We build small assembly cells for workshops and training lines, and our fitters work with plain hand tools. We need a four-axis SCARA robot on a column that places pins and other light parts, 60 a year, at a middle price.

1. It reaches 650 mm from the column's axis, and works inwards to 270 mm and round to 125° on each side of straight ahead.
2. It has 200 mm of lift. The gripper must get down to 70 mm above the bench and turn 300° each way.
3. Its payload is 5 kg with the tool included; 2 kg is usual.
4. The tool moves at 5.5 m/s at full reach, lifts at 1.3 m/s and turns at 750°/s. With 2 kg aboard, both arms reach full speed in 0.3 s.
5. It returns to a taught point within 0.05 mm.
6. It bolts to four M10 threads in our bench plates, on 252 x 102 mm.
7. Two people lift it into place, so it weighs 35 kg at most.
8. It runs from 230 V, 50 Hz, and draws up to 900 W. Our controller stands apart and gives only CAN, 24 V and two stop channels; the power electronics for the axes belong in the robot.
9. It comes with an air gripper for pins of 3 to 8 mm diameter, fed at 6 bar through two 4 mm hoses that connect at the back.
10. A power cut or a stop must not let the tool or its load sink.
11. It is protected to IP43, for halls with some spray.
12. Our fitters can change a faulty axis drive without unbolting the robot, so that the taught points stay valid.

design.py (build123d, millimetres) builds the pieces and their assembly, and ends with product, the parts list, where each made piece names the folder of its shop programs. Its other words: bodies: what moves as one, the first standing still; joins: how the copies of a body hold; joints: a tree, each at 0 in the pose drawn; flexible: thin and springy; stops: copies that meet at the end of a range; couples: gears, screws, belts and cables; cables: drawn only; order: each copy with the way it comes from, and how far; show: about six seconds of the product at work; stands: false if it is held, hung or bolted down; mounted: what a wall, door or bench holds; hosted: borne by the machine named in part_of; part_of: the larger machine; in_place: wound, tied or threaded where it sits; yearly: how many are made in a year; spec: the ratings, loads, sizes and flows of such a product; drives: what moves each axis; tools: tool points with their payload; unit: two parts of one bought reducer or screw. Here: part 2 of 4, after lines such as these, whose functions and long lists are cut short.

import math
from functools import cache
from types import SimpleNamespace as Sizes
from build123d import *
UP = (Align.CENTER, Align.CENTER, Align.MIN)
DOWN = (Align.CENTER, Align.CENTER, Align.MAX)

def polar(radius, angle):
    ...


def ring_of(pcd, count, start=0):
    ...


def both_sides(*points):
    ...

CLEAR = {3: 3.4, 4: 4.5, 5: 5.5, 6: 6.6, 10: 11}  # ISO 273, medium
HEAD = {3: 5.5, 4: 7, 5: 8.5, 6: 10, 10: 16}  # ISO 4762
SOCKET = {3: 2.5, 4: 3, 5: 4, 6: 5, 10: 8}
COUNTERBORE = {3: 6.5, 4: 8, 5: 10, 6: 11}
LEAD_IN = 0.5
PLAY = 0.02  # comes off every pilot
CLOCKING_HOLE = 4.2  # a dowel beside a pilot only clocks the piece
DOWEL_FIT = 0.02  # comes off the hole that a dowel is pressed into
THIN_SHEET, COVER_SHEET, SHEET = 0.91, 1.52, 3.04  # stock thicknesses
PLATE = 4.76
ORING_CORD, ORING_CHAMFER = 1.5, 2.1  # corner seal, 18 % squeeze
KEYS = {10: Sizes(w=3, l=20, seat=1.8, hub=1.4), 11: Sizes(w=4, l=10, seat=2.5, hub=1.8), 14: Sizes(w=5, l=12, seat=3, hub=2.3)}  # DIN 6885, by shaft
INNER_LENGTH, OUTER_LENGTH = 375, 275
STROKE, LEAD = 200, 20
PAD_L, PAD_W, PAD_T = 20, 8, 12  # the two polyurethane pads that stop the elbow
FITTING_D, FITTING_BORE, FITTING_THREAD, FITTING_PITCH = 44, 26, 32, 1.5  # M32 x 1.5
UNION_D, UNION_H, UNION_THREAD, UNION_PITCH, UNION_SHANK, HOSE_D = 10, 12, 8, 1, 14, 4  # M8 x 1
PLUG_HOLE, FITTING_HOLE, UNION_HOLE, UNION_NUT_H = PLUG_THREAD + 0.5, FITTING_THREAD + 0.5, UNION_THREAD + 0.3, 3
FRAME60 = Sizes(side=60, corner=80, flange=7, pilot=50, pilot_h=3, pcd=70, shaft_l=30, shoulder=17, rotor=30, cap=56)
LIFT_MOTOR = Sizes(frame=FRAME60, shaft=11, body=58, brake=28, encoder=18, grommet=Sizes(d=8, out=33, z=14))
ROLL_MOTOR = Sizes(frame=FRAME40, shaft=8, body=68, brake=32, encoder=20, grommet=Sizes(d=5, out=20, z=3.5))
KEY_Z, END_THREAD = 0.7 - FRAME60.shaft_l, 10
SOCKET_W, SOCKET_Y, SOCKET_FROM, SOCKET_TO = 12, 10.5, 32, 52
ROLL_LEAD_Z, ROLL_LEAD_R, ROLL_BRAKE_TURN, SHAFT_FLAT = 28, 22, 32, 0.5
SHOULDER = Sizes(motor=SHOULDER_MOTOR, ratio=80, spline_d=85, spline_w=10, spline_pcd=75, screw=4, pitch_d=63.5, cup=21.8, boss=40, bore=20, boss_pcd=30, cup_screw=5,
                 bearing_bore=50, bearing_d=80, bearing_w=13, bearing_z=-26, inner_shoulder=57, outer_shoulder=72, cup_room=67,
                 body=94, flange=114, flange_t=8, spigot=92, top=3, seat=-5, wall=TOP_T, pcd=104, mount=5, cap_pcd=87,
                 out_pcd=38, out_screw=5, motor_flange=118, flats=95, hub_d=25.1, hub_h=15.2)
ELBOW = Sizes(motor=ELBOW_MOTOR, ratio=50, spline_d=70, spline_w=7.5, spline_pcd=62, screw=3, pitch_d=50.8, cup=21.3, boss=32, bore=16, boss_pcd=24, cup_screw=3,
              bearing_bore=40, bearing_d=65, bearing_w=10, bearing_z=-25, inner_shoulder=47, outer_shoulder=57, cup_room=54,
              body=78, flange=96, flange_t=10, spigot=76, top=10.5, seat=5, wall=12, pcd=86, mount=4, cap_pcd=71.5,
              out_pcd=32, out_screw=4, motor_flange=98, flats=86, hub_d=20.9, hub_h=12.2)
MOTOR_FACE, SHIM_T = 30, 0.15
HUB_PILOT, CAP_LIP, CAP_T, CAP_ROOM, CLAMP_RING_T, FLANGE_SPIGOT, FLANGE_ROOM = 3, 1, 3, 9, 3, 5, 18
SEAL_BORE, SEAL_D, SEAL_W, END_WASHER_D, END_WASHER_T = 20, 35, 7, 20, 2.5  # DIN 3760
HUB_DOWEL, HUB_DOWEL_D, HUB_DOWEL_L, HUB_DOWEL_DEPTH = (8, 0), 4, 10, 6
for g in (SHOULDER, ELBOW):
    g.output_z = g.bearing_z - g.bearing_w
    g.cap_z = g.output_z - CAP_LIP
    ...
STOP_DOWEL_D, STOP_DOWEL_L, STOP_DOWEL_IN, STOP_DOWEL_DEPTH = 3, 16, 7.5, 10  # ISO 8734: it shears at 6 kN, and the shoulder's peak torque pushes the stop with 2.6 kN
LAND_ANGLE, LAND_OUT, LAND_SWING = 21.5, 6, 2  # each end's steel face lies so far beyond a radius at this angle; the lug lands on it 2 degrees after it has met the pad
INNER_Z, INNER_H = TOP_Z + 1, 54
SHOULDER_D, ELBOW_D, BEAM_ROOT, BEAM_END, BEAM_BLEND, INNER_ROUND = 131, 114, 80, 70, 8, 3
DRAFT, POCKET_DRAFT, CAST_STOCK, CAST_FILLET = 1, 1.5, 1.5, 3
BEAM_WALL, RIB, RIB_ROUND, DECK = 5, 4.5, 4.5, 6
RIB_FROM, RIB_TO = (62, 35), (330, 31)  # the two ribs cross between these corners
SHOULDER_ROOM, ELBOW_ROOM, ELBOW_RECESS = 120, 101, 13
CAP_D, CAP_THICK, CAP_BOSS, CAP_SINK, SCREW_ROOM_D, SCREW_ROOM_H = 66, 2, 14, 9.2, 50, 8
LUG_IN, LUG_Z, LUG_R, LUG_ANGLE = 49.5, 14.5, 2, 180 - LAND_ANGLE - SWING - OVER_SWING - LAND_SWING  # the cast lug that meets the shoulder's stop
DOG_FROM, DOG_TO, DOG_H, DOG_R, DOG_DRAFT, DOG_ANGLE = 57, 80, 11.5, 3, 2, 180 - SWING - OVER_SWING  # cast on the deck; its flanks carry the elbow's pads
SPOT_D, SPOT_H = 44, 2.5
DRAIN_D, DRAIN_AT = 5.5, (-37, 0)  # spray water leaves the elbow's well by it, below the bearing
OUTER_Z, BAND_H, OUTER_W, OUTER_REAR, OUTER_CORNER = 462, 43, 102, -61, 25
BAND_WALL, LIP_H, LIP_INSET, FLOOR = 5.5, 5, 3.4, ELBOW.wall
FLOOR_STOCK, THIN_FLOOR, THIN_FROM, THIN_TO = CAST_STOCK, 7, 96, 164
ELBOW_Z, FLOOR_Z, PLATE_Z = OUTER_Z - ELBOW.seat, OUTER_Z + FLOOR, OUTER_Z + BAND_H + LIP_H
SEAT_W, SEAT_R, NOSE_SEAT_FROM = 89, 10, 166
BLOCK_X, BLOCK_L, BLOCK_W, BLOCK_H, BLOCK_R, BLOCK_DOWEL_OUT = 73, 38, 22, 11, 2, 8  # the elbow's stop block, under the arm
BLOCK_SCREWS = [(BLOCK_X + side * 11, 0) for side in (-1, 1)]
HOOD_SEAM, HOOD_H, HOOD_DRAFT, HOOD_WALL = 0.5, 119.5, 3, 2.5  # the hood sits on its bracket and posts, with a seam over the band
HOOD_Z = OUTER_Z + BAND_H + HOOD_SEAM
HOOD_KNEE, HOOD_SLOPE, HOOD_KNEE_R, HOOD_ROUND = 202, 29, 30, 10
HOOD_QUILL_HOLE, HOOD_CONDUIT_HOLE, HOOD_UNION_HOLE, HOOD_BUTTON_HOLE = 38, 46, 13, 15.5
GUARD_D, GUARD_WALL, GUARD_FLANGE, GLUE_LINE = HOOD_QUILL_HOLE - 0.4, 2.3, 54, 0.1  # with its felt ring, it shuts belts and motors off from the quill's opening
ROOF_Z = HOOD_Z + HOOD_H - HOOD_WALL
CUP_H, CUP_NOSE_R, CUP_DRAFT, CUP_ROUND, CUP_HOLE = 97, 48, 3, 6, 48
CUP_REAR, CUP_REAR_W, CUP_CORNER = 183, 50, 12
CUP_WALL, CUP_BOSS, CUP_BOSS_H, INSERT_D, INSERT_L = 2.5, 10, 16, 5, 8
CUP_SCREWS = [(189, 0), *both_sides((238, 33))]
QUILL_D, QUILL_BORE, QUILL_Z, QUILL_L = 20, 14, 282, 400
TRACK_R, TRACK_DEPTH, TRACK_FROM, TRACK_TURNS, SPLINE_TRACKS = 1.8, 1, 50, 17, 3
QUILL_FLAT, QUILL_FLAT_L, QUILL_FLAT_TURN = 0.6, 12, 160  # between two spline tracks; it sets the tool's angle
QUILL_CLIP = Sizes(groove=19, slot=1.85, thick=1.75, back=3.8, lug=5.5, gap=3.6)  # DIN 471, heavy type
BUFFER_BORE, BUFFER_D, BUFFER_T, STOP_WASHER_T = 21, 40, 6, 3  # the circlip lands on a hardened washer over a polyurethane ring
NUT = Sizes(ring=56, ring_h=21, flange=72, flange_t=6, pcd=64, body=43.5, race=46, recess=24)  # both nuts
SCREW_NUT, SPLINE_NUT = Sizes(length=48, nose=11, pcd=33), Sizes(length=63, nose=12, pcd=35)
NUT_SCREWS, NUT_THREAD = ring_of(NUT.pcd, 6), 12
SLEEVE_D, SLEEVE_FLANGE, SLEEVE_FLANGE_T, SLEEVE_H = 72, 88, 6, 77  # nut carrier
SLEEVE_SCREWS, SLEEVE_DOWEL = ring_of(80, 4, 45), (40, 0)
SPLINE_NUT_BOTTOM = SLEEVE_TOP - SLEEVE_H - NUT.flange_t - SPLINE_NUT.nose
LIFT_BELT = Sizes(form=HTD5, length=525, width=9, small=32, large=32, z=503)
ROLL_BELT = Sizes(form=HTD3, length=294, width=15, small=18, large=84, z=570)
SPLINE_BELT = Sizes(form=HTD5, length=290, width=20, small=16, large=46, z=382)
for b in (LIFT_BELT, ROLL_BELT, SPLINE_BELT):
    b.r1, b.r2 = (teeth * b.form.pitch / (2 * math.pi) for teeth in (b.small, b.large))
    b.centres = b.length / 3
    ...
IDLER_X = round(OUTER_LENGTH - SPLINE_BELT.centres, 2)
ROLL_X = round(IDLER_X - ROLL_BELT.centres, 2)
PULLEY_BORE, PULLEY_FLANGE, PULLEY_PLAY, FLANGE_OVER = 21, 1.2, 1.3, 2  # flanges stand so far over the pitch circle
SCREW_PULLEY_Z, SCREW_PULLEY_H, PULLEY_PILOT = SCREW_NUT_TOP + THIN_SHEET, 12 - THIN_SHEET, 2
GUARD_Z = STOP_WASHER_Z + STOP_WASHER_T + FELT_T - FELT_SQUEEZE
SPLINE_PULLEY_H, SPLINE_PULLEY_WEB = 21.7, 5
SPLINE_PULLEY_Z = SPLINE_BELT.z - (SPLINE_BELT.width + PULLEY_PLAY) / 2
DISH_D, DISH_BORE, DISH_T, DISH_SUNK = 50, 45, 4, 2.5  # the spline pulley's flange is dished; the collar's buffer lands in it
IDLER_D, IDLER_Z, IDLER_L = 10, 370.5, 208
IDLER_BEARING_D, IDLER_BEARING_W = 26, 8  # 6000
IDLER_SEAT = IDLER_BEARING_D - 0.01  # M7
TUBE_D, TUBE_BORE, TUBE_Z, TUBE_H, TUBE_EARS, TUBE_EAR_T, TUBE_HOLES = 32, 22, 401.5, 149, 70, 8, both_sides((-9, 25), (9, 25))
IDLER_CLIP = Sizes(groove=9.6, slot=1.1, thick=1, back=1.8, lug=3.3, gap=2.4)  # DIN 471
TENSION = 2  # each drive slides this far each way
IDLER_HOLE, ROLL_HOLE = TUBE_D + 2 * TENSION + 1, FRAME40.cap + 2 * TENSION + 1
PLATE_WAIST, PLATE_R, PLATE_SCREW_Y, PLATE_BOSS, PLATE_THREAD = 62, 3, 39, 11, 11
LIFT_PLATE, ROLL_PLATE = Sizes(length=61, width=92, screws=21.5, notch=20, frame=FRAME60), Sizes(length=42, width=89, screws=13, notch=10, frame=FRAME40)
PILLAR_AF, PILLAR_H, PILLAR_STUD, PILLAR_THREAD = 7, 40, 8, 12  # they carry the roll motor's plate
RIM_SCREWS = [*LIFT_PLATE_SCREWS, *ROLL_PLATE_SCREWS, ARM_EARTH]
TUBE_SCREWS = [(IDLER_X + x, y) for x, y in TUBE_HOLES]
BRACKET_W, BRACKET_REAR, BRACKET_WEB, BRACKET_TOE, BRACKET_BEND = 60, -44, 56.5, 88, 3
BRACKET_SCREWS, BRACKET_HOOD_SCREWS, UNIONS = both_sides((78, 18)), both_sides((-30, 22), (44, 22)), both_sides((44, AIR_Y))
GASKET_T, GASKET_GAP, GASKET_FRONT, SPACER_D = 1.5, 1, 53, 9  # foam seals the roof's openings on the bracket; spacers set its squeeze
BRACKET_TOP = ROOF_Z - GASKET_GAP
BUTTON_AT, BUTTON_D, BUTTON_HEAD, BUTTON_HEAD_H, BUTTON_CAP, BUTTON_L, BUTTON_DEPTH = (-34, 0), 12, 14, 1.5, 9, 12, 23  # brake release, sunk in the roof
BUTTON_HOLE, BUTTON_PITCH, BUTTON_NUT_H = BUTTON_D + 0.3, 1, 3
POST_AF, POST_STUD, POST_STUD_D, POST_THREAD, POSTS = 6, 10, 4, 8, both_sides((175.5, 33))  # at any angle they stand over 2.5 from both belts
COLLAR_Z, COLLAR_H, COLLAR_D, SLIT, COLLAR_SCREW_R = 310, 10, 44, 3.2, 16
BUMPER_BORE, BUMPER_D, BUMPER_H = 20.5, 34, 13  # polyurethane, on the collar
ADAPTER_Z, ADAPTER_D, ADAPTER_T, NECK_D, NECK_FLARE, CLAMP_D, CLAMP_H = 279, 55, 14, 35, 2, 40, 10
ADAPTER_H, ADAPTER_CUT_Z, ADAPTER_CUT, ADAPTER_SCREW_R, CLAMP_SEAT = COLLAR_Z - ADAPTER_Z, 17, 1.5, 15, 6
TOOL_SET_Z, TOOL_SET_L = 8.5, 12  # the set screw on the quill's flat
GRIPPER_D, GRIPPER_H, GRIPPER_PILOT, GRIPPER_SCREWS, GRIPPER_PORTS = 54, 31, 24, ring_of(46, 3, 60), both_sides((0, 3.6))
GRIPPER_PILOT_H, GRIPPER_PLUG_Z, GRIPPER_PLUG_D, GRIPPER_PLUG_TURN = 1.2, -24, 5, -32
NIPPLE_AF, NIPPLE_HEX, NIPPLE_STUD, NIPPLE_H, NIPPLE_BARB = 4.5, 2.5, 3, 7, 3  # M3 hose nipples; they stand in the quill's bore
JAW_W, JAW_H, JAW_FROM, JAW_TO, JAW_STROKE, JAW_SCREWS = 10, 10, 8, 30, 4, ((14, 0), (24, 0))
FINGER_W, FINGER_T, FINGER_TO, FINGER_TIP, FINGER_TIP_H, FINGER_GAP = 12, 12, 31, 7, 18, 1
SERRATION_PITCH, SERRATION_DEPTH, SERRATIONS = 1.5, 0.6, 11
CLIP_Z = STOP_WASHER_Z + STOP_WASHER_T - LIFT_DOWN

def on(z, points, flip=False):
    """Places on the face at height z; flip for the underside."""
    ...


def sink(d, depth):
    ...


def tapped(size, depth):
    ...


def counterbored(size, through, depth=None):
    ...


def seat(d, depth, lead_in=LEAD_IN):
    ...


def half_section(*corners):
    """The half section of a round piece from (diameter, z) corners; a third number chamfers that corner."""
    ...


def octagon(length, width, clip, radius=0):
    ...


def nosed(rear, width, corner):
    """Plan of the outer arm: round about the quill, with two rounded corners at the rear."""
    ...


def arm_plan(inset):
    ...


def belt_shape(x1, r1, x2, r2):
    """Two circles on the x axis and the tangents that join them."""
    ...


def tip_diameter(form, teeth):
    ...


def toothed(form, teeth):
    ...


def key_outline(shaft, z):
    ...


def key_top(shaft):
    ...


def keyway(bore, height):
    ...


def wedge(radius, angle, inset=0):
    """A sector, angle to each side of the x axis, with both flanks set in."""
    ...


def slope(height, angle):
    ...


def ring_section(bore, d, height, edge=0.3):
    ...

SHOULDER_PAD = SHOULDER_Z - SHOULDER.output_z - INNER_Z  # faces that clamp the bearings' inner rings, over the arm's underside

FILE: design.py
ELBOW_PAD = ELBOW_Z + ELBOW.output_z - INNER_Z


def beam(inset):
    root, end = BEAM_ROOT / 2 - inset, BEAM_END / 2 - inset
    return Face(Wire.make_polygon([(0, -root), (INNER_LENGTH, -end), (INNER_LENGTH, end), (0, root)]))


def well(x, room, mouth, floor, pad=None, pad_d=0):
    """A round, drafted hollow in a boss, with a pad on its floor."""
    wall = room / 2 - slope(abs(floor - mouth), POCKET_DRAFT)
    middle = [(pad_d / 2 + slope(abs(floor - pad), 3), floor), (pad_d / 2, pad), (0, pad)] if pad_d else [(0, floor)]
    with BuildPart() as hollow:
        with BuildSketch(Plane.XZ) as section:
            add(Face(Wire.make_polygon([(0, mouth), (room / 2, mouth), (wall, floor), *middle])))
            fillet([v for v in section.vertices() if abs(v.Y - floor) < 0.01 and v.X > 1], CAST_FILLET)
        revolve(axis=Axis.Z)
    return Pos(x, 0) * hollow.part


DOG_INSET = BLOCK_W / 2 + PAD_T + slope(PAD_W, DOG_DRAFT)  # of its flanks' upper edges from the stop block's middle, when that meets a pad


@cache
def inner_arm_solid():
    """The outside of the casting, with stock on its underside and on the elbow's pad."""
    with BuildPart() as arm:
        with BuildSketch(Plane.XY.offset(-CAST_STOCK)) as plan:
            add(beam(0))
            Circle(SHOULDER_D / 2)
            with Locations((INNER_LENGTH, 0)):
                Circle(ELBOW_D / 2)
            fillet([v for v in plan.vertices() if abs(v.Y) > 1], BEAM_BLEND)
        extrude(amount=INNER_H + CAST_STOCK, taper=DRAFT)
        fillet(arm.edges().group_by(Axis.Z)[-1], INNER_ROUND)
        with BuildSketch(Plane((INNER_LENGTH, 0, INNER_H + DOG_H), x_dir=(-1, 0, 0), z_dir=(0, 0, 1))) as dog:
            add(wedge(DOG_TO, DOG_ANGLE, DOG_INSET))
            with Locations((DOG_FROM, 0)):
                Rectangle(DOG_TO - DOG_FROM, BEAM_ROOT, align=(Align.MIN, Align.CENTER), mode=Mode.INTERSECT)
            fillet(dog.vertices(), DOG_R)
        extrude(amount=-DOG_H, taper=-DOG_DRAFT)
        fillet(arm.faces().filter_by(Plane.XY).group_by(Axis.Z)[-2][0].inner_wires()[0].edges(), LUG_R)
        add(well(INNER_LENGTH, ELBOW_ROOM, INNER_H, ELBOW_PAD - CAP_ROOM, ELBOW_PAD + CAST_STOCK, ELBOW.inner_shoulder), mode=Mode.SUBTRACT)
    return arm.part


@cache
def inner_arm_casting():
    with BuildPart() as arm:
        add(inner_arm_solid())
        with BuildSketch(Plane.XY.offset(-CAST_STOCK)) as cells:
            add(beam(BEAM_WALL))
            Circle(SHOULDER_D / 2, mode=Mode.SUBTRACT)
            with Locations((INNER_LENGTH, 0)):
                Circle(ELBOW_D / 2, mode=Mode.SUBTRACT)
            for side in (-1, 1):
                start, end = Vector(RIB_FROM[0], -side * RIB_FROM[1]), Vector(RIB_TO[0], side * RIB_TO[1])
                with Locations((start + end) / 2):
                    Rectangle(INNER_LENGTH, RIB, rotation=math.degrees(math.atan2((end - start).Y, (end - start).X)), mode=Mode.SUBTRACT)
            fillet(cells.vertices(), RIB_ROUND)
        extrude(amount=INNER_H + CAST_STOCK - DECK, taper=POCKET_DRAFT, mode=Mode.SUBTRACT)
        fillet(arm.edges().filter_by_position(Axis.Z, INNER_H - DECK - 0.1, INNER_H - DECK + 0.1), CAST_FILLET - 0.5)
        add(well(0, SHOULDER_ROOM, -CAST_STOCK, SHOULDER_PAD + CAP_ROOM, SHOULDER_PAD - CAST_STOCK, SHOULDER.inner_shoulder), mode=Mode.SUBTRACT)
        add(well(INNER_LENGTH, ELBOW_ROOM, -CAST_STOCK, ELBOW_RECESS), mode=Mode.SUBTRACT)
        with BuildSketch(Plane.XY.offset(LUG_Z)) as lug:
            add(wedge(SHOULDER_ROOM, LUG_ANGLE, LAND_OUT))
            with Locations((LUG_IN, 0)):
                Rectangle(SHOULDER_ROOM / 2 + LUG_R - LUG_IN, SHOULDER_ROOM, align=(Align.MIN, Align.CENTER), mode=Mode.INTERSECT)
            fillet(lug.vertices(), LUG_R)
        extrude(amount=SHOULDER_PAD + CAP_ROOM + 1 - LUG_Z, taper=-POCKET_DRAFT)
        roots = arm.edges(Select.NEW).filter_by(lambda e: (e @ 0.5).Z > SHOULDER_PAD + CAP_ROOM - LUG_R or math.hypot((e @ 0.5).X, (e @ 0.5).Y) > SHOULDER_ROOM / 2 - LUG_R)
        fillet(roots, LUG_R)
    return arm.part


def make_inner_arm():
    elbow = [(INNER_LENGTH, 0)]
    with BuildPart() as arm:
        add(inner_arm_casting())
        split(bisect_by=Plane.XY)
        with on(SHOULDER_PAD - CAST_STOCK, [(0, 0)], flip=True):
            sink(SHOULDER.outer_shoulder, CAST_STOCK)
        with on(SHOULDER_PAD, [(0, 0)], flip=True):
            seat(SHOULDER.bearing_bore, HUB_PILOT)
        with on(SHOULDER_PAD + HUB_PILOT, [HUB_DOWEL], flip=True):
            sink(CLOCKING_HOLE, INNER_H)
        with on(INNER_H, [(0, 0)]):
            sink(CAP_D, CAP_THICK)
            sink(SCREW_ROOM_D, SCREW_ROOM_H)
            sink(4, INNER_H)
        with on(INNER_H, SHOULDER.output_screws):
            sink(CLEAR[SHOULDER.out_screw], INNER_H)
        with on(ELBOW_PAD + CAST_STOCK, elbow):
            sink(ELBOW.outer_shoulder, CAST_STOCK)
        with on(ELBOW_PAD, elbow):
            seat(ELBOW.bearing_bore, HUB_PILOT)
        with on(ELBOW_RECESS, elbow, flip=True):
            sink(SPOT_D, SPOT_H)
        with Locations(*elbow):
            with on(ELBOW_PAD, ELBOW.output_screws):
                sink(CLEAR[ELBOW.out_screw], INNER_H)
            with on(ELBOW_PAD, [HUB_DOWEL]):
                sink(CLOCKING_HOLE, INNER_H)
            with on(ELBOW_PAD, [DRAIN_AT]):
                sink(DRAIN_D, INNER_H)
    return arm.part


def shoulder_cap_section():
    d, boss = CAP_D - 0.4, CAP_THICK - SCREW_ROOM_H
    return half_section((CLEAR[4], boss), (CAP_BOSS, boss, LEAD_IN), (CAP_BOSS, 0), (d, 0, 0.3), (d, CAP_THICK), (CAP_SINK, CAP_THICK), (CLEAR[4], CAP_THICK - (CAP_SINK - CLEAR[4]) / 2))


def make_shoulder_cap():
    with BuildPart() as cap:
        revolve(shoulder_cap_section(), Axis.Z)
    return cap.part


# ------------------------------------------------------------------ outer arm
RIM = BAND_H + LIP_H
OUTER_BORES = ((0, ELBOW.spigot), (ROLL_X, ROLL_HOLE), (IDLER_X, IDLER_HOLE), (OUTER_LENGTH, SLEEVE_D))
CARRIER_TAPS = [(OUTER_LENGTH + x, y) for x, y in SLEEVE_SCREWS]


def floor_seats():
    """Machined seats on the floor: elbow motor flange, conduit bracket, nose."""
    with BuildSketch() as seats:
        RectangleRounded(SEAT_W, SEAT_W, SEAT_R)
        with Locations(((BRACKET_WEB + BRACKET_TOE) / 2 + 1, 0)):
            RectangleRounded(BRACKET_TOE - BRACKET_WEB + 4, BRACKET_W + 4, 5)
        add(nosed(NOSE_SEAT_FROM + 2, SEAT_W, SEAT_R))
    return seats.sketch


def outer_arm_solid():
    """The outside of the casting, with stock on its underside and its rim."""
    with BuildPart() as arm:
        with BuildSketch(Plane.XY.offset(RIM + CAST_STOCK)):
            add(arm_plan(-slope(LIP_H + CAST_STOCK, DRAFT)))
        extrude(amount=-RIM - 2 * CAST_STOCK, taper=DRAFT)
    return arm.part


@cache
def outer_arm_casting():
    """The tray, with stock on its seats and in its bores."""
    top, floor = RIM + CAST_STOCK, FLOOR + FLOOR_STOCK
    with BuildPart() as arm:
        add(outer_arm_solid())
        with BuildSketch(Plane.XY.offset(top)) as room:
            add(arm_plan(BAND_WALL))
            with Locations(*[(x, math.copysign(PLATE_SCREW_Y + PLATE_BOSS / 2, y)) for x, y in RIM_SCREWS]):
                SlotCenterToCenter(PLATE_BOSS, PLATE_BOSS, rotation=90, mode=Mode.SUBTRACT)
            fillet([v for v in room.vertices() if 0 < v.X < IDLER_X and abs(v.Y) > OUTER_W / 2 - BAND_WALL - 0.1], 4)
        extrude(amount=floor - top, taper=POCKET_DRAFT, mode=Mode.SUBTRACT)
        fillet(arm.edges().filter_by_position(Axis.Z, floor - 0.1, floor + 0.1), CAST_FILLET - 0.5)
        with BuildSketch(Plane.XY.offset(floor)):
            with Locations(((THIN_FROM + THIN_TO) / 2, 0)):
                RectangleRounded(THIN_TO - THIN_FROM, 56, SEAT_R)
        extrude(amount=THIN_FLOOR - floor, taper=30, mode=Mode.SUBTRACT)
        fillet(arm.edges().filter_by_position(Axis.Z, THIN_FLOOR - 0.1, THIN_FLOOR + 0.1), CAST_FILLET)
        for x, d in (OUTER_BORES[0], OUTER_BORES[-1]):
            with Locations((x, 0, floor)):
                cored = d / 2 - 2
                Cone(cored - slope(floor + CAST_STOCK, 3), cored, floor + CAST_STOCK, align=DOWN, mode=Mode.SUBTRACT)
    return arm.part


def make_outer_arm():
    with BuildPart() as arm:
        add(outer_arm_casting())
        split(bisect_by=Plane.XY)
        split(bisect_by=Plane.XY.offset(RIM), keep=Keep.BOTTOM)
        with BuildSketch(Plane.XY.offset(BAND_H)):
            add(arm_plan(-2))
            add(arm_plan(LIP_INSET), mode=Mode.SUBTRACT)
        extrude(amount=LIP_H, mode=Mode.SUBTRACT)
        with BuildSketch(Plane.XY.offset(FLOOR)):
            add(floor_seats())
        extrude(amount=RIM, mode=Mode.SUBTRACT)
        for x, d in OUTER_BORES:
            with on(FLOOR + FLOOR_STOCK, [(x, 0)]):
                sink(d, RIM)
        for z, flip in ((0, True), (FLOOR, False)):
            with on(z, [(0, 0)], flip):
                seat(ELBOW.spigot, FLOOR, ORING_CHAMFER)
        with on(FLOOR, [(OUTER_LENGTH, 0)]):
            seat(SLEEVE_D, FLOOR)
        with on(FLOOR, [*ELBOW.mount_screws, *ELBOW.flange_screws, *CARRIER_TAPS, *BRACKET_SCREWS, *POSTS]):
            sink(4, FLOOR)
        with on(FLOOR, BLOCK_SCREWS):
            sink(6, FLOOR)
        with on(FLOOR, [(BLOCK_X, 0)]):
            sink(STOP_DOWEL_D - DOWEL_FIT, FLOOR)
        with on(FLOOR, TUBE_SCREWS):
            sink(5, FLOOR)
        with on(FLOOR, CUP_SCREWS):
            sink(CLEAR[4], FLOOR)
        with on(FLOOR, [(OUTER_LENGTH + SLEEVE_DOWEL[0], SLEEVE_DOWEL[1])]):
            sink(HUB_DOWEL_D - DOWEL_FIT, FLOOR)
        with on(RIM, RIM_SCREWS):
            tapped(4, PLATE_THREAD)
    return arm.part


def hood_body(inset):
    """The hood's outside, or with an inset the room in it."""
    top = HOOD_H - inset
    knee = HOOD_KNEE - slope(inset, HOOD_SLOPE / 2)
    with BuildPart() as body:
        extrude(arm_plan(inset), top, taper=HOOD_DRAFT)
        split(bisect_by=Plane((knee, 0, top), z_dir=(slope(1, HOOD_SLOPE), 0, 1)), keep=Keep.BOTTOM)
        fillet(body.edges().filter_by(Axis.Y).sort_by_distance((knee, 0, top))[0], HOOD_KNEE_R - inset)
        roof = body.faces().filter_by(lambda f: f.normal_at().Z > 0.5)
        fillet([e for e in roof.edges() if roof.edges().count(e) == 1], HOOD_ROUND - inset)
    return body.part


HOOD_HOLES = ((HOOD_CONDUIT_HOLE, [(0, 0)]), (HOOD_QUILL_HOLE, [(OUTER_LENGTH, 0)]), (HOOD_UNION_HOLE, UNIONS), (HOOD_BUTTON_HOLE, [BUTTON_AT]), (CLEAR[4], BRACKET_HOOD_SCREWS + POSTS))


def make_hood():
    with BuildPart() as hood:
        add(hood_body(0))
        add(hood_body(HOOD_WALL), mode=Mode.SUBTRACT)
        for d, points in HOOD_HOLES:
            with on(HOOD_H, points):
                sink(d, HOOD_H / 2)
    return hood.part


def make_quill_guard():
    roof = Plane((0, 0, HOOD_H - slope(OUTER_LENGTH - HOOD_KNEE, HOOD_SLOPE)), z_dir=(slope(1, HOOD_SLOPE), 0, 1))
    with BuildPart() as guard:
        with Locations((0, 0, GUARD_Z - HOOD_Z)):
            Cylinder(GUARD_D / 2, HOOD_H, align=UP)
        split(bisect_by=roof, keep=Keep.BOTTOM)
        with BuildSketch(roof.offset(-HOOD_WALL - GLUE_LINE)):
            Circle(GUARD_FLANGE / 2)
        extrude(amount=-GUARD_WALL)
        with on(HOOD_H, [(0, 0)]):
            sink(GUARD_D - 2 * GUARD_WALL, HOOD_H)
    return guard.part


def gasket_outline():
    with BuildSketch() as outline:
        with Locations(((BRACKET_REAR + GASKET_FRONT) / 2, 0)):
            RectangleRounded(GASKET_FRONT - BRACKET_REAR, BRACKET_W, PLATE_R)
        for d, points in ((FITTING_D - 1.5, [(0, 0)]), (UNION_D + 2, UNIONS), (BUTTON_HEAD + 0.5, [BUTTON_AT]), (SPACER_D + 0.5, BRACKET_HOOD_SCREWS)):
            with Locations(*points):
                Circle(d / 2, mode=Mode.SUBTRACT)
    return outline.sketch


def make_roof_gasket():
    """Drawn free; the hood squeezes it by a third."""
    with BuildPart() as gasket:
        extrude(gasket_outline(), GASKET_T)
    return gasket.part


def cup_plan(inset):
    """Round about the quill, and tapering to a flat end behind the intermediate shaft."""
    reach = OUTER_LENGTH - CUP_REAR
    lean = math.degrees(math.asin(CUP_NOSE_R / math.hypot(reach, CUP_REAR_W / 2)) - math.atan2(CUP_REAR_W / 2, reach))
    (x, y), rear, half = polar(CUP_NOSE_R - inset, 90 + lean), CUP_REAR + inset, CUP_REAR_W / 2 - slope(inset, 45 - lean / 2)
    with BuildSketch() as plan:
        with BuildLine():
            Polyline((OUTER_LENGTH + x, y), (rear, half), (rear, -half), (OUTER_LENGTH + x, -y))
            ThreePointArc((OUTER_LENGTH + x, -y), (OUTER_LENGTH + CUP_NOSE_R - inset, 0), (OUTER_LENGTH + x, y))
        make_face()
        fillet(plan.vertices().group_by(Axis.X)[0], CUP_CORNER - inset)
    return plan.sketch


def cup_body(inset):
    with BuildPart() as body:
        extrude(cup_plan(inset), CUP_H - inset, dir=(0, 0, -1), taper=CUP_DRAFT)
        fillet(body.edges().group_by(Axis.Z)[0], CUP_ROUND - inset)
    return body.part


def make_nose_cup():
    with BuildPart() as cup:
        add(cup_body(0))
        add(cup_body(CUP_WALL), mode=Mode.SUBTRACT)
        with on(0, CUP_SCREWS):
            Cylinder(CUP_BOSS / 2, CUP_BOSS_H, align=DOWN)
            sink(INSERT_D, INSERT_L + 2)
        with on(-CUP_H, [(OUTER_LENGTH, 0)], flip=True):
            sink(CUP_HOLE, CUP_WALL)
    return cup.part


def block_outline():
    return Pos(BLOCK_X, 0) * RectangleRounded(BLOCK_L, BLOCK_W, BLOCK_R, mode=Mode.PRIVATE)


def make_stop_block():
    outline = block_outline()
    with BuildPart() as block:
        extrude(outline, BLOCK_H)
        with on(0, BLOCK_SCREWS, flip=True):
            counterbored(6, BLOCK_H)
        with on(BLOCK_H, [(BLOCK_X, 0)]):
            sink(STOP_DOWEL_D, BLOCK_H)
    return block.part


BRACKET_H, POST_H = BRACKET_TOP - FLOOR_Z, ROOF_Z - FLOOR_Z


def make_conduit_bracket():
    web, under = BRACKET_WEB + SHEET, BRACKET_H - SHEET
    with BuildPart() as bracket:
        with BuildSketch(Plane.XZ) as section:
            Polygon((BRACKET_REAR, BRACKET_H), (BRACKET_REAR, under), (BRACKET_WEB, under), (BRACKET_WEB, 0), (BRACKET_TOE, 0), (BRACKET_TOE, SHEET), (web, SHEET), (web, BRACKET_H), align=None)
            for corner, radius in (((BRACKET_WEB, under), 0), ((web, SHEET), 0), ((web, BRACKET_H), SHEET), ((BRACKET_WEB, 0), SHEET)):
                fillet(section.vertices().sort_by_distance((*corner, 0))[0], BRACKET_BEND + radius)
        extrude(amount=BRACKET_W / 2, both=True)
        with on(SHEET, BRACKET_SCREWS):
            sink(CLEAR[4], SHEET)
        for d, points in ((FITTING_HOLE, [(0, 0)]), (UNION_HOLE, UNIONS), (BUTTON_HOLE, [BUTTON_AT]), (3, BRACKET_HOOD_SCREWS)):
            with on(BRACKET_H, points):
                sink(d, SHEET)
    return bracket.part


POST_RELIEF_D, POST_RELIEF_W = 3, 1.5


def stud_section():
    return half_section((0, 0), (POST_RELIEF_D, 0), (POST_RELIEF_D, -POST_RELIEF_W), (POST_STUD_D, -POST_RELIEF_W), (POST_STUD_D, -POST_STUD, LEAD_IN), (0, -POST_STUD))


def post_top_section():
    return half_section((0, 0), (POST_AF + 1.5, 0), (POST_AF + 1.5, POST_H, 1.2), (0, POST_H))


def make_hood_post():
    with BuildPart() as post:
        with BuildSketch():
            RegularPolygon(POST_AF / 2, 6, major_radius=False)
        extrude(amount=POST_H)
        revolve(post_top_section(), Axis.Z, mode=Mode.INTERSECT)
        revolve(stud_section(), Axis.Z)
        with on(POST_H, [(0, 0)]):
            tapped(3, POST_THREAD)
    return post.part


def motor_plate_outline(p):
    with BuildSketch() as outline:
        RectangleRounded(p.length, p.width, PLATE_R)
        with Locations((0, -p.width / 2), (0, p.width / 2)):
            RectangleRounded(p.notch, p.width - PLATE_WAIST, PLATE_R, mode=Mode.SUBTRACT)
        with Locations(*both_sides((-p.screws, PLATE_SCREW_Y), (p.screws, PLATE_SCREW_Y))):
            SlotCenterToCenter(2 * TENSION, CLEAR[4], mode=Mode.SUBTRACT)
    return outline.sketch


def motor_plate(p):
    with BuildPart() as plate:
        extrude(motor_plate_outline(p), PLATE)
        with on(PLATE, [(0, 0)]):
            sink(p.frame.pilot, PLATE)
        with on(PLATE, ring_of(p.frame.pcd, 4, 45)):
            sink(4, PLATE)
    return plate.part


def make_lift_motor_plate():
    return motor_plate(LIFT_PLATE)


def make_roll_motor_plate():
    return motor_plate(ROLL_PLATE)


def nut_carrier_section():
    under, pilot = -SLEEVE_FLANGE_T, -SLEEVE_FLANGE_T - FLOOR
    return half_section((NUT.ring, 0, LEAD_IN), (SLEEVE_FLANGE, 0, LEAD_IN), (SLEEVE_FLANGE, under), (SLEEVE_D - PLAY, under), (SLEEVE_D - PLAY, pilot), (SLEEVE_D - 0.6, pilot - 1),
                        (SLEEVE_D - 0.6, -SLEEVE_H, LEAD_IN), (NUT.ring, -SLEEVE_H, LEAD_IN))


def make_nut_carrier():
    with BuildPart() as carrier:
        revolve(nut_carrier_section(), Axis.Z)
        for z, flip in ((0, False), (-SLEEVE_H, True)):
            with on(z, NUT_SCREWS, flip):
                tapped(4, NUT_THREAD)
        with on(0, SLEEVE_SCREWS):
            sink(CLEAR[4], SLEEVE_FLANGE_T)
        with on(0, [SLEEVE_DOWEL]):
            sink(CLOCKING_HOLE, SLEEVE_FLANGE_T)
    return carrier.part


def screw_pulley_section():
    d, pilot = 2 * LIFT_BELT.r2, -THIN_SHEET - PULLEY_PILOT
    return half_section((PULLEY_BORE, pilot), (NUT.recess - PLAY, pilot, 0.3), (NUT.recess - PLAY, 0), (d, 0), (d, SCREW_PULLEY_H), (PULLEY_BORE, SCREW_PULLEY_H, 0.3))


def make_screw_nut_pulley():
    with BuildPart() as pulley:
        extrude(toothed(LIFT_BELT.form, LIFT_BELT.large), SCREW_PULLEY_H, both=True)
        revolve(screw_pulley_section(), Axis.Z, mode=Mode.INTERSECT)
        with on(SCREW_PULLEY_H, ring_of(SCREW_NUT.pcd, 6)):
            counterbored(4, SCREW_PULLEY_H)
    return pulley.part


def screw_flange_outline():
    with BuildSketch() as outline:
        Circle(round(LIFT_BELT.r2 + FLANGE_OVER, 1))
        Circle(NUT.recess / 2 + 0.15, mode=Mode.SUBTRACT)
        with Locations(*ring_of(SCREW_NUT.pcd, 6)):
            Circle(CLEAR[4] / 2, mode=Mode.SUBTRACT)
    return outline.sketch


def make_screw_pulley_flange():
    with BuildPart() as flange:
        extrude(screw_flange_outline(), THIN_SHEET)
    return flange.part


SPLINE_SEAT = SPLINE_NUT_BOTTOM - SPLINE_PULLEY_Z  # the nut's face, over the pulley's underside
DISH_TOP = SPLINE_SEAT - SPLINE_PULLEY_WEB


def spline_pulley_section():
    d = 2 * SPLINE_BELT.r2
    return half_section((DISH_D, 0, LEAD_IN), (d, 0), (d, SPLINE_PULLEY_H), (NUT.body, SPLINE_PULLEY_H, LEAD_IN), (NUT.body, SPLINE_SEAT), (PULLEY_BORE, SPLINE_SEAT), (PULLEY_BORE, DISH_TOP), (DISH_D, DISH_TOP))


def make_spline_nut_pulley():
    with BuildPart() as pulley:
        extrude(toothed(SPLINE_BELT.form, SPLINE_BELT.large), 2 * SPLINE_PULLEY_H, both=True)
        revolve(spline_pulley_section(), Axis.Z, mode=Mode.INTERSECT)
        with on(SPLINE_SEAT, ring_of(SPLINE_NUT.pcd, 6)):
            sink(CLEAR[4], SPLINE_PULLEY_WEB)
    return pulley.part


def spline_flange_section():
    d, brim, under = round(2 * (SPLINE_BELT.r2 + FLANGE_OVER)), -0.1, DISH_TOP - DISH_T  # the screws clamp its crown, and the brim stands just clear
    return half_section((DISH_BORE, brim - PULLEY_FLANGE, LEAD_IN), (d, brim - PULLEY_FLANGE), (d, brim), (DISH_D - 0.1, brim), (DISH_D - 0.1, DISH_TOP, LEAD_IN + 0.3), (PULLEY_BORE, DISH_TOP),
                        (PULLEY_BORE, under), (DISH_BORE, under))


def make_spline_pulley_flange():
    with BuildPart() as flange:
        revolve(spline_flange_section(), Axis.Z)
        with on(DISH_TOP - DISH_T, ring_of(SPLINE_NUT.pcd, 6), flip=True):
            counterbored(4, DISH_T, DISH_SUNK)
    return flange.part


def make_stop_washer():
    with BuildPart() as washer:
        revolve(ring_section(BUFFER_BORE, BUFFER_D, STOP_WASHER_T, 0.2), Axis.Z)
    return washer.part


IDLER_GROOVES = (TUBE_Z - IDLER_Z - IDLER_CLIP.slot, TUBE_Z + TUBE_H - IDLER_Z)  # their lower edges
IDLER_KEYS = (IDLER_GROOVES[0] - 1 - KEYS[IDLER_D].l, IDLER_GROOVES[1] + IDLER_CLIP.slot + 1)


def shaft_section():
    grooves = [corner for z in IDLER_GROOVES for corner in ((IDLER_D, z), (IDLER_CLIP.groove, z), (IDLER_CLIP.groove, z + IDLER_CLIP.slot), (IDLER_D, z + IDLER_CLIP.slot))]
    return half_section((0, 0), (IDLER_D, 0, LEAD_IN), *grooves, (IDLER_D, IDLER_L, LEAD_IN), (0, IDLER_L))


def make_intermediate_shaft():
    with BuildPart() as shaft:
        revolve(shaft_section(), Axis.Z)
        for z in IDLER_KEYS:
            extrude(key_outline(IDLER_D, z), KEYS[IDLER_D].w, mode=Mode.SUBTRACT)
    return shaft.part


TUBE_EAR_Z = FLOOR_Z - TUBE_Z


def tube_section():
    ears, upper = TUBE_EAR_Z + TUBE_EAR_T, TUBE_H - IDLER_BEARING_W
    return half_section((IDLER_SEAT, 0, LEAD_IN), (TUBE_D, 0, LEAD_IN), (TUBE_D, TUBE_EAR_Z), (TUBE_EARS, TUBE_EAR_Z), (TUBE_EARS, ears), (TUBE_D, ears), (TUBE_D, TUBE_H, LEAD_IN),
                        (IDLER_SEAT, TUBE_H, LEAD_IN), (IDLER_SEAT, upper), (TUBE_BORE, upper), (TUBE_BORE, IDLER_BEARING_W), (IDLER_SEAT, IDLER_BEARING_W))


TUBE_FLATS, TUBE_HOLE, TUBE_WASHER_D, TUBE_WASHER_T = TUBE_D + 1, 8, 15, 2  # the wide holes let it slide to tension the belt


def make_intermediate_housing():
    with BuildPart() as housing:
        revolve(tube_section(), Axis.Z)
        Box(TUBE_FLATS, 2 * TUBE_EARS, TUBE_H, align=UP, mode=Mode.INTERSECT)
        with on(TUBE_EAR_Z + TUBE_EAR_T, TUBE_HOLES):
            sink(TUBE_HOLE, TUBE_EAR_T)
    return housing.part

# ------------------------------------------------------------------ tool
def clamp_screw_hole(radius, z):
    with Locations(Location((radius, CLAMP_SEAT, z), (-90, 0, 0))):
        Cylinder(COUNTERBORE[4] / 2, COLLAR_D, align=UP, mode=Mode.SUBTRACT)
        Box(COLLAR_D, COUNTERBORE[4], COLLAR_D, align=(Align.MIN, Align.CENTER, Align.MIN), mode=Mode.SUBTRACT)
        sink(CLEAR[4], CLAMP_SEAT)
        sink(4, COLLAR_D)


def collar_section():
    return half_section((QUILL_D, 0, LEAD_IN), (COLLAR_D, 0, LEAD_IN), (COLLAR_D, COLLAR_H, LEAD_IN), (QUILL_D, COLLAR_H, LEAD_IN))


def make_stop_collar():
    with BuildPart() as collar:
        revolve(collar_section(), Axis.Z)
        Box(COLLAR_D, SLIT, COLLAR_H, align=(Align.MIN, Align.CENTER, Align.MIN), mode=Mode.SUBTRACT)
        clamp_screw_hole(COLLAR_SCREW_R, COLLAR_H / 2)
    return collar.part


def adapter_section(neck=NECK_D):
    clamp, floor = ADAPTER_H - CLAMP_H, QUILL_Z - ADAPTER_Z
    return half_section((GRIPPER_PILOT, 0, 0.3), (ADAPTER_D, 0, LEAD_IN), (ADAPTER_D, ADAPTER_T, 1), (neck, ADAPTER_T), (neck, clamp - NECK_FLARE), (CLAMP_D, clamp), (CLAMP_D, ADAPTER_H, LEAD_IN),
                        (QUILL_D, ADAPTER_H, LEAD_IN), (QUILL_D, floor), (QUILL_BORE, floor), (QUILL_BORE, floor / 2), (GRIPPER_PILOT, floor / 2))


def make_tool_adapter():
    with BuildPart() as adapter:
        revolve(adapter_section(), Axis.Z)
        with Locations((0, 0, ADAPTER_CUT_Z)):
            Box(ADAPTER_D, SLIT, ADAPTER_H, align=(Align.MIN, Align.CENTER, Align.MIN), mode=Mode.SUBTRACT)
            Box(ADAPTER_D, ADAPTER_D, ADAPTER_CUT, align=(Align.MIN, Align.CENTER, Align.MIN), mode=Mode.SUBTRACT)
        clamp_screw_hole(ADAPTER_SCREW_R, ADAPTER_H - CLAMP_H / 2)
        with on(ADAPTER_T, GRIPPER_SCREWS):
            sink(CLEAR[3], ADAPTER_T)
        with Locations(Rot(0, 0, QUILL_FLAT_TURN) * Location((ADAPTER_D / 2, 0, TOOL_SET_Z), (0, 90, 0))):
            sink(5, ADAPTER_D / 2)
    return adapter.part


def finger_outline(to):
    """The nose is a wedge of 120 degrees, so that the three fingers close on each other."""
    land, flank = 0.5, FINGER_GAP + slope(FINGER_W / 2 - 0.5, 30)
    return Face(Wire.make_polygon([(FINGER_GAP, land), (FINGER_GAP, -land), (flank, -FINGER_W / 2), (to, -FINGER_W / 2), (to, FINGER_W / 2), (flank, FINGER_W / 2)]))


SERRATION_Z = [SERRATION_PITCH * (k + 1) - FINGER_T - FINGER_TIP_H for k in range(SERRATIONS)]


def make_finger():
    with BuildPart() as finger:
        extrude(finger_outline(FINGER_TO), FINGER_T, dir=(0, 0, -1))
        extrude(finger_outline(FINGER_TIP), FINGER_T + FINGER_TIP_H, dir=(0, 0, -1))
        with BuildSketch(Plane.XZ):
            with Locations(*[(FINGER_GAP, z) for z in SERRATION_Z]):
                RegularPolygon(SERRATION_DEPTH, 4)
        extrude(amount=FINGER_W, both=True, mode=Mode.SUBTRACT)
        with on(-FINGER_T, JAW_SCREWS, flip=True):
            counterbored(3, FINGER_T)
    return finger.part


# ------------------------------------------------------------------ standard parts
def key_socket(across, depth, z):
    with BuildSketch(Plane.XY.offset(z)) as hexagon:
        RegularPolygon(across / 2, 6, major_radius=False)
    extrude(hexagon.sketch, -depth, mode=Mode.SUBTRACT)


@cache
def make_screw(size, length):
    with BuildPart() as screw:
        revolve(half_section((0, -length), (size, -length, 0.12 * size), (size, 0), (HEAD[size], 0), (HEAD[size], size, 0.1 * size), (0, size)), Axis.Z)
        key_socket(SOCKET[size], 0.55 * size, size)
    return screw.part


@cache
def make_button_screw(size, length):
    head, high = 1.9 * size, 0.55 * size
    with BuildPart() as screw:
        revolve(half_section((0, -length), (size, -length, 0.12 * size), (size, 0), (head, 0), (head, 0.15 * high), (0.75 * head, 0.7 * high), (0.45 * head, high), (0, high)), Axis.Z)
        key_socket(0.63 * size, 0.6 * high, high)
    return screw.part


def make_countersunk_screw(size, length):
    with BuildPart() as screw:
        revolve(half_section((0, -length), (size, -length, 0.1 * size), (size, -0.62 * size), (2.24 * size, 0), (0, 0)), Axis.Z)
        key_socket(0.63 * size, 0.4 * size, 0)
    return screw.part


def make_set_screw(size, length):
    with BuildPart() as screw:
        revolve(half_section((0, -length), (size, -length, 0.15 * size), (size, 0), (0, 0)), Axis.Z)
        key_socket(size / 2, 0.4 * length, 0)
    return screw.part


@cache
def make_ring(bore, d, height):
    """Washers and spacers."""
    with BuildPart() as ring:
        Cylinder(d / 2, height, align=UP)
        Hole(bore / 2)
    return ring.part


def make_insert():
    with BuildPart() as insert:
        Cylinder(INSERT_D / 2, INSERT_L, align=DOWN)
        Hole(4 / 2)
    return insert.part


@cache
def make_dowel(d, length):
    with BuildPart() as dowel:
        revolve(half_section((0, 0), (d, 0, 0.1 * d), (d, length, 0.1 * d), (0, length)), Axis.Z)
    return dowel.part


@cache
def make_nut(thread, across, height):
    """Lock nuts and hexagon standoffs."""
    with BuildPart() as nut:
        with BuildSketch():
            RegularPolygon(across / 2, 6, major_radius=False)
            Circle(thread / 2, mode=Mode.SUBTRACT)
        extrude(amount=height)
    return nut.part


def make_pillar():
    with BuildPart() as pillar:
        add(make_nut(4, PILLAR_AF, PILLAR_H))
        revolve(half_section((0, -PILLAR_STUD), (4, -PILLAR_STUD, LEAD_IN), (4, PILLAR_H - PILLAR_THREAD), (0, PILLAR_H - PILLAR_THREAD)), Axis.Z)
    return pillar.part


def make_collar_buffer():
    with BuildPart() as buffer:
        revolve(ring_section(BUMPER_BORE, BUMPER_D, BUMPER_H, 1), Axis.Z)
        Box(BUMPER_D, SLIT, BUMPER_H, align=(Align.MIN, Align.CENTER, Align.MIN), mode=Mode.SUBTRACT)
    return buffer.part


def make_hose_nipple():
    with BuildPart() as nipple:
        add(make_nut(3, NIPPLE_AF, NIPPLE_HEX))
        revolve(half_section((1.2, -NIPPLE_STUD), (3, -NIPPLE_STUD, 0.3), (3, NIPPLE_HEX), (2.4, NIPPLE_HEX), (2.4, NIPPLE_H - 2), (NIPPLE_BARB, NIPPLE_H - 2), (2.2, NIPPLE_H), (1.2, NIPPLE_H)), Axis.Z)
    return nipple.part


def make_release_button():
    block = BUTTON_DEPTH - 5
    with BuildPart() as button:
        revolve(half_section((0, -block), (BUTTON_D - 2, -block), (BUTTON_D - 2, -BUTTON_L), (BUTTON_D, -BUTTON_L), (BUTTON_D, 0), (BUTTON_HEAD, 0), (BUTTON_HEAD, BUTTON_HEAD_H, 0.8),
                             (BUTTON_CAP, BUTTON_HEAD_H), (BUTTON_CAP, BUTTON_HEAD_H + 0.3), (0, BUTTON_HEAD_H + 0.3)), Axis.Z)
        with on(-BUTTON_DEPTH, both_sides((0, 2.5))):
            Box(2.2, 0.5, BUTTON_DEPTH - block, align=UP)
    return button.part


ORING_OFF = ORING_CHAMFER * (1 - math.sqrt(0.5))  # the cord's middle, from both faces of its corner


def make_oring(g):
    with BuildPart() as ring:
        Torus(g.spigot / 2 + ORING_OFF, ORING_CORD / 2)
    return ring.part


def make_circlip(c):
    inner = c.groove / 2
    with BuildPart() as clip:
        with BuildSketch():
            with Locations((-0.2 * c.back, 0)):
                Circle(inner + 0.8 * c.back)
            with Locations((0.6 * inner, 0)):
                Rectangle(inner + c.lug, c.gap + 2 * c.lug, align=(Align.MIN, Align.CENTER))
            Circle(inner + c.lug, mode=Mode.INTERSECT)
            Circle(inner, mode=Mode.SUBTRACT)
            Rectangle(c.groove, c.gap, align=(Align.MIN, Align.CENTER), mode=Mode.SUBTRACT)
            with Locations(*both_sides((inner + c.lug / 4, (c.gap + c.lug) / 2))):
                Circle(c.lug / 4.4, mode=Mode.SUBTRACT)
        extrude(amount=c.thick)
    return clip.part


@cache
def make_key(shaft):
    with BuildPart() as key:
        with BuildSketch():
            SlotOverall(KEYS[shaft].l, KEYS[shaft].w)
        extrude(amount=KEYS[shaft].w)
        chamfer(key.faces().filter_by(Axis.Z).edges(), 0.2)
    return key.part


def make_shaft_seal():
    with BuildPart() as seal:
        revolve(half_section((SEAL_BORE, 1.2), (SEAL_BORE + 3, 0), (SEAL_BORE + 5, 0), (SEAL_BORE + 5, SEAL_W - 2), (SEAL_D - 3, SEAL_W - 2), (SEAL_D - 3, 0), (SEAL_D, 0, 0.4),
                             (SEAL_D, SEAL_W), (SEAL_BORE + 2, SEAL_W), (SEAL_BORE, 2)), Axis.Z)
    return seal.part


def make_ball_bearing_ring(inner):
    return make_ring(IDLER_D, 15.1, IDLER_BEARING_W) if inner else make_ring(15.2, IDLER_BEARING_D, IDLER_BEARING_W)


def make_roller_bearing_ring(g, inner):
    mid, w, ridge = (g.bearing_bore + g.bearing_d) / 2 + (0 if inner else 0.1), g.bearing_w, g.bearing_w / 4
    far = g.bearing_bore if inner else g.bearing_d
    with BuildPart() as ring:
        revolve(half_section((far, 0, 0.6), (mid, 0), (mid, w / 2 - ridge), (mid + 2 * ridge, w / 2), (mid, w / 2 + ridge), (mid, w), (far, w, 0.6)), Axis.Z)
    return ring.part


# ------------------------------------------------------------------ bought units
def make_circular_spline(g):
    with BuildPart() as ring:
        revolve(half_section((1.002 * g.pitch_d, 0), (g.spline_d, 0, 0.6), (g.spline_d, g.spline_w, 0.6), (1.002 * g.pitch_d, g.spline_w)), Axis.Z)
        with on(g.spline_w, g.spline_screws):
            sink(g.screw + 0.5, g.spline_w)
    return ring.part


def make_flexspline(g):
    d, t, low = 0.993 * g.pitch_d, g.cup_wall, -g.cup
    with BuildPart() as cup:
        revolve(half_section((g.bore, low), (g.boss, low), (g.boss, low + t / 2), (d - 8 * t, low + t / 2), (d - t, low + 4 * t), (d - t, -t), (d, 0), (d, g.spline_w), (d - 3 * t, g.spline_w),
                             (d - 3 * t, low + 4.5 * t), (d - 9 * t, low + 1.5 * t), (g.boss, low + 1.5 * t), (g.boss, g.boss_top), (g.bore, g.boss_top)), Axis.Z)
        with on(g.boss_top, g.cup_screws):
            sink(g.cup_screw + 0.5, g.cup)
    return cup.part


def make_friction_shim(g):
    with BuildPart() as shim:
        add(make_ring(g.bore + 0.1, g.boss, SHIM_T))
        with on(SHIM_T, g.cup_screws):
            sink(CLEAR[g.cup_screw], SHIM_T)
    return shim.part


def make_wave_generator(g):
    d, race, top = 0.95 * g.pitch_d, 0.82 * g.pitch_d, g.spline_w - 0.3
    with BuildPart() as plug:
        revolve(half_section((g.motor.shaft, 0), (d, 0, 0.3), (d, top), (race + 3.5, top), (race + 3.5, top / 2), (race - 3.5, top / 2), (race - 3.5, top), (g.hub_d, top),
                             (g.hub_d, g.hub_h), (g.motor.shaft, g.hub_h)), Axis.Z)
        keyway(g.motor.shaft, 2 * g.hub_h)
    return plug.part


MOTOR_SHIELD, MOTOR_CLIP = 12, 17


def motor_case(f):
    return octagon(f.side, f.side, MOTOR_CLIP) if f is FRAME60 else Face(Wire.make_circle(f.cap / 2))


def make_motor_housing(m):
    f = m.frame
    with BuildPart() as housing:
        Box(f.side, f.side, f.flange, align=UP)
        Cylinder(f.corner / 2, f.flange, align=UP, mode=Mode.INTERSECT)
        extrude(motor_case(f), m.body)
        Cylinder(f.pilot / 2 - PLAY / 2, f.pilot_h, align=DOWN)
        if f is FRAME60:  # keyed sockets for the power and encoder plugs
            with on(SOCKET_FROM, both_sides((f.side / 2 + SOCKET_W / 2 - 0.5, SOCKET_Y))):
                Box(SOCKET_W + 1, SOCKET_W, SOCKET_TO - SOCKET_FROM, align=UP)
        else:  # grommets of the two leads
            with Locations(Location((0, 0, ROLL_LEAD_Z), (90, 0, 0))):
                Cylinder(4.5, 2 * ROLL_LEAD_R)
        with on(f.flange, ring_of(f.pcd, 4, 45)):
            sink(CLEAR[4], f.flange)
        with on(m.body - MOTOR_SHIELD, [(0, 0)]):
            sink(f.cap - 4, m.body - 2 * MOTOR_SHIELD)
        Hole(f.shoulder / 2 + 0.03)
    return housing.part


def make_motor_stator(m):
    with BuildPart() as stator:
        with Locations((0, 0, MOTOR_SHIELD)):
            add(make_ring(m.frame.rotor + 1, m.frame.cap - 4, m.body - 2 * MOTOR_SHIELD))
    return stator.part


def make_motor_rotor(m):
    f, tail = m.frame, m.body + m.brake + m.encoder / 2
    tip, magnets = 0.3 - f.shaft_l, (MOTOR_SHIELD + 0.1, m.body - MOTOR_SHIELD - 0.1)
    with BuildPart() as rotor:
        revolve(half_section((0, tip), (m.shaft - PLAY, tip, 0.4), (m.shaft - PLAY, -f.pilot_h), (f.shoulder, -f.pilot_h), (f.shoulder, magnets[0]), (f.rotor, magnets[0]), (f.rotor, magnets[1]),
                             (f.shoulder, magnets[1]), (f.shoulder, tail), (0, tail)), Axis.Z)
        if f is FRAME60:
            extrude(key_outline(m.shaft, KEY_Z), KEYS[m.shaft].w, mode=Mode.SUBTRACT)
            with on(tip, [(0, 0)], flip=True):
                sink(4, END_THREAD)
        else:
            with Locations((m.shaft / 2 - SHAFT_FLAT, 0, tip)):
                Box(m.shaft, m.shaft, 21, align=(Align.MIN, Align.CENTER, Align.MIN), mode=Mode.SUBTRACT)
    return rotor.part


def make_motor_brake(m):
    with BuildPart() as brake:
        extrude(motor_case(m.frame), m.brake)
        with Locations(Location((0, 0, m.grommet.z), (90, 0, 0))):
            Cylinder(m.grommet.d / 2, m.grommet.out, align=DOWN)
        Hole(m.frame.shoulder / 2 + 0.03)
    return brake.part


def make_motor_encoder(m):
    room = m.frame.shoulder + 4
    with BuildPart() as encoder:
        revolve(half_section((room, 0), (m.frame.cap, 0), (m.frame.cap, m.encoder, 1.5), (0, m.encoder), (0, m.encoder - 4), (room, m.encoder - 4)), Axis.Z)
    return encoder.part


def make_belt(b):
    pitch, run, big_arc = b.form.pitch, b.centres * math.cos(b.lean), b.r2 * (math.pi + 2 * b.lean)

    def along(s, out):
        """The point s along the pitch line from the top of the small pulley, and out from it."""
        sin, cos = math.sin(b.lean), math.cos(b.lean)
        if s < run:
            return -(b.r1 + out) * sin + s * cos, (b.r1 + out) * cos + s * sin
        if (s := s - run) < big_arc:
            x, y = polar(b.r2 + out, 90 + math.degrees(b.lean - s / b.r2))
            return b.centres + x, y
        if (s := s - big_arc) < run:
            return b.centres - (b.r2 + out) * sin - s * cos, -(b.r2 + out) * cos + s * sin
        return polar(b.r1 + out, -90 - math.degrees(b.lean + (s - run) / b.r1))

    tooth = [*[(-u, depth) for u, depth in b.form.tooth], *reversed(b.form.tooth)]
    inside = [along((k + 0.5) * pitch + u, -b.form.land - depth) for k in range(b.length // pitch) for u, depth in tooth]
    back = belt_shape(0, b.r1 + b.form.back, b.centres, b.r2 + b.form.back).face().outer_wire()
    with BuildPart() as belt:
        extrude(Face(back, [Wire.make_polygon(inside)]), b.width, dir=(0, 0, 1))
    return belt.part


# The bought pulleys: belt, teeth, bore, and the hub with its set screw.
LIFT_WHEEL = Sizes(belt=LIFT_BELT, teeth=LIFT_BELT.small, bore=LIFT_MOTOR.shaft, d=30, h=10, screw=4, set=8)
ROLL_WHEEL = Sizes(belt=ROLL_BELT, teeth=ROLL_BELT.small, bore=ROLL_MOTOR.shaft, d=16, h=6.15, screw=3, set=4)
BIG_WHEEL = Sizes(belt=ROLL_BELT, teeth=ROLL_BELT.large, bore=IDLER_D, d=28, h=8.8, screw=4, set=8)
PINION = Sizes(belt=SPLINE_BELT, teeth=SPLINE_BELT.small, bore=IDLER_D, d=20, h=6.4, screw=3, set=4)
for w in (LIFT_WHEEL, ROLL_WHEEL, BIG_WHEEL, PINION):
    w.face = w.belt.width + PULLEY_PLAY
    w.set_z = -w.face / 2 - PULLEY_FLANGE - w.h / 2  # from the middle of the belt
    w.set_r = key_top(w.bore) if w.bore in KEYS else w.bore / 2 - SHAFT_FLAT


def make_flanged_pulley(w, turn):
    with BuildPart() as pulley:
        extrude(Rot(0, 0, turn) * toothed(w.belt.form, w.teeth), w.face / 2, both=True)
        with Locations((0, 0, w.face / 2), (0, 0, -w.face / 2 - PULLEY_FLANGE)):
            Cylinder(tip_diameter(w.belt.form, w.teeth) / 2 + FLANGE_OVER, PULLEY_FLANGE, align=UP)
        with Locations((0, 0, w.set_z)):
            Cylinder(w.d / 2, w.h)
        Hole(w.bore / 2)
        if w.bore in KEYS:
            keyway(w.bore, 4 * w.face)
        with Locations(Location((w.d / 2, 0, w.set_z), (0, 90, 0))):
            sink(w.screw, w.d / 2)
    return pulley.part


def hub_screw(w):
    return Location((w.set_r + w.set, 0, w.set_z), (0, 90, 0)) * make_set_screw(w.screw, w.set)


def make_quill():
    """Hollow ball screw spline shaft: one right-hand ball track and three straight ones."""
    r = QUILL_D / 2 + TRACK_R - TRACK_DEPTH
    groove = CLIP_Z - QUILL_Z
    path = Helix(LEAD, LEAD, r)
    turn = sweep(Plane((r, 0, 0), z_dir=path % 0) * Circle(TRACK_R), path, is_frenet=True)
    with BuildPart() as quill:
        revolve(half_section((QUILL_BORE, 0), (QUILL_D - PLAY, 0, LEAD_IN), (QUILL_D - PLAY, groove), (QUILL_CLIP.groove, groove), (QUILL_CLIP.groove, groove + QUILL_CLIP.slot),
                             (QUILL_D - PLAY, groove + QUILL_CLIP.slot), (QUILL_D - PLAY, QUILL_L, LEAD_IN), (QUILL_BORE, QUILL_L, LEAD_IN)), Axis.Z)
        for k in range(TRACK_TURNS):
            add(Pos(0, 0, TRACK_FROM + k * LEAD) * Rot(0, 0, 60) * turn, mode=Mode.SUBTRACT)
        with on(QUILL_L, ring_of(2 * r + 0.4, SPLINE_TRACKS)):
            sink(2 * TRACK_R, QUILL_L)
        with Locations(Rot(0, 0, QUILL_FLAT_TURN) * Pos(QUILL_D / 2 - QUILL_FLAT, 0)):
            Box(QUILL_D, QUILL_D, QUILL_FLAT_L, align=(Align.MIN, Align.CENTER, Align.MIN), mode=Mode.SUBTRACT)
    return quill.part


def make_quill_nut(n):
    """The turning part of a nut; its pulley face is z = 0 and its body runs down from there."""
    race = -n.nose - NUT.ring_h / 2
    with BuildPart() as nut:
        revolve(half_section((QUILL_D + 0.04, -n.length), (NUT.body - PLAY, -n.length, 1), (NUT.body - PLAY, race - 5), (NUT.race + 3, race - 2), (NUT.race + 3, race + 2), (NUT.body - PLAY, race + 5),
                             (NUT.body - PLAY, 0, LEAD_IN), (NUT.recess, 0, LEAD_IN), (NUT.recess, -PULLEY_PILOT - 1), (QUILL_D + 0.04, -PULLEY_PILOT - 1)), Axis.Z)
        with on(0, ring_of(n.pcd, 6)):
            sink(4, 9)
        if n is SPLINE_NUT:  # the three rows of balls
            with on(-8, ring_of(QUILL_D + 2 * (TRACK_R - TRACK_DEPTH) + 0.4, SPLINE_TRACKS)):
                Cylinder(TRACK_R - 0.03, n.length - 16, align=DOWN)
    return nut.part


def make_nut_ring():
    """The flanged outer ring of a nut's bearing; its flange seats on z = 0."""
    race, bore = NUT.flange_t - NUT.ring_h / 2, NUT.body + 0.06
    with BuildPart() as ring:
        revolve(half_section((bore, NUT.flange_t), (NUT.flange, NUT.flange_t, LEAD_IN), (NUT.flange, 0), (NUT.ring - PLAY, 0), (NUT.ring - PLAY, NUT.flange_t - NUT.ring_h, LEAD_IN),
                             (bore, NUT.flange_t - NUT.ring_h), (bore, race - 5), (NUT.race + 3.08, race - 2), (NUT.race + 3.08, race + 2), (bore, race + 5)), Axis.Z)
        with on(NUT.flange_t, NUT_SCREWS):
            sink(CLEAR[4], NUT.flange_t)
    return ring.part


def jaw_body(play, travel):
    """A base jaw with its guide wings and the lug of the wedge drive; with play and travel, the room that it runs in."""
    along = (Align.MIN, Align.CENTER, Align.MIN)
    with BuildPart() as jaw:
        with Locations((JAW_FROM, 0, 0)):
            Box(JAW_TO - JAW_FROM, JAW_W + 2 * play, JAW_H + play, align=along)
        with Locations((JAW_FROM, 0, JAW_H - 3 - play)):
            Box(JAW_TO - JAW_FROM, JAW_W + 4 + 2 * play, 3 + 2 * play, align=along)
        with Locations((JAW_FROM + 2, 0, JAW_H)):
            Box(6 + travel, 6 + 2 * play, 5 + play, align=along)
    return jaw.part


def make_gripper_body():
    pilot = GRIPPER_PILOT_H
    with BuildPart() as body:
        revolve(half_section((0, pilot), (GRIPPER_PILOT - PLAY, pilot, 0.3), (GRIPPER_PILOT - PLAY, 0), (GRIPPER_D, 0, LEAD_IN), (GRIPPER_D, 0.5 - GRIPPER_H, LEAD_IN), (0, 0.5 - GRIPPER_H)), Axis.Z)
        with Locations((0, 0, -GRIPPER_H)):
            with PolarLocations(0, 3):
                add(jaw_body(0.03, JAW_STROKE), mode=Mode.SUBTRACT)
        with on(0, GRIPPER_SCREWS):
            sink(3, 8)
        with on(0, ring_of(GRIPPER_D - 2, 3, 40)):  # slots for jaw sensors
            sink(4, 24)
        with on(pilot, GRIPPER_PORTS):
            sink(3, NIPPLE_STUD + 2)
        with Locations(*[Rot(0, 0, GRIPPER_PLUG_TURN + 120 * k) * Location((GRIPPER_D / 2, 0, GRIPPER_PLUG_Z), (0, 90, 0)) for k in range(3)]):  # grease points of the jaw guides
            sink(GRIPPER_PLUG_D, 2)
            sink(GRIPPER_PLUG_D / 2, 4)
    return body.part


def make_gripper_jaw():
    with BuildPart() as jaw:
        add(jaw_body(0, 0))
        with on(0, JAW_SCREWS, flip=True):
            sink(3, 7)
    return jaw.part
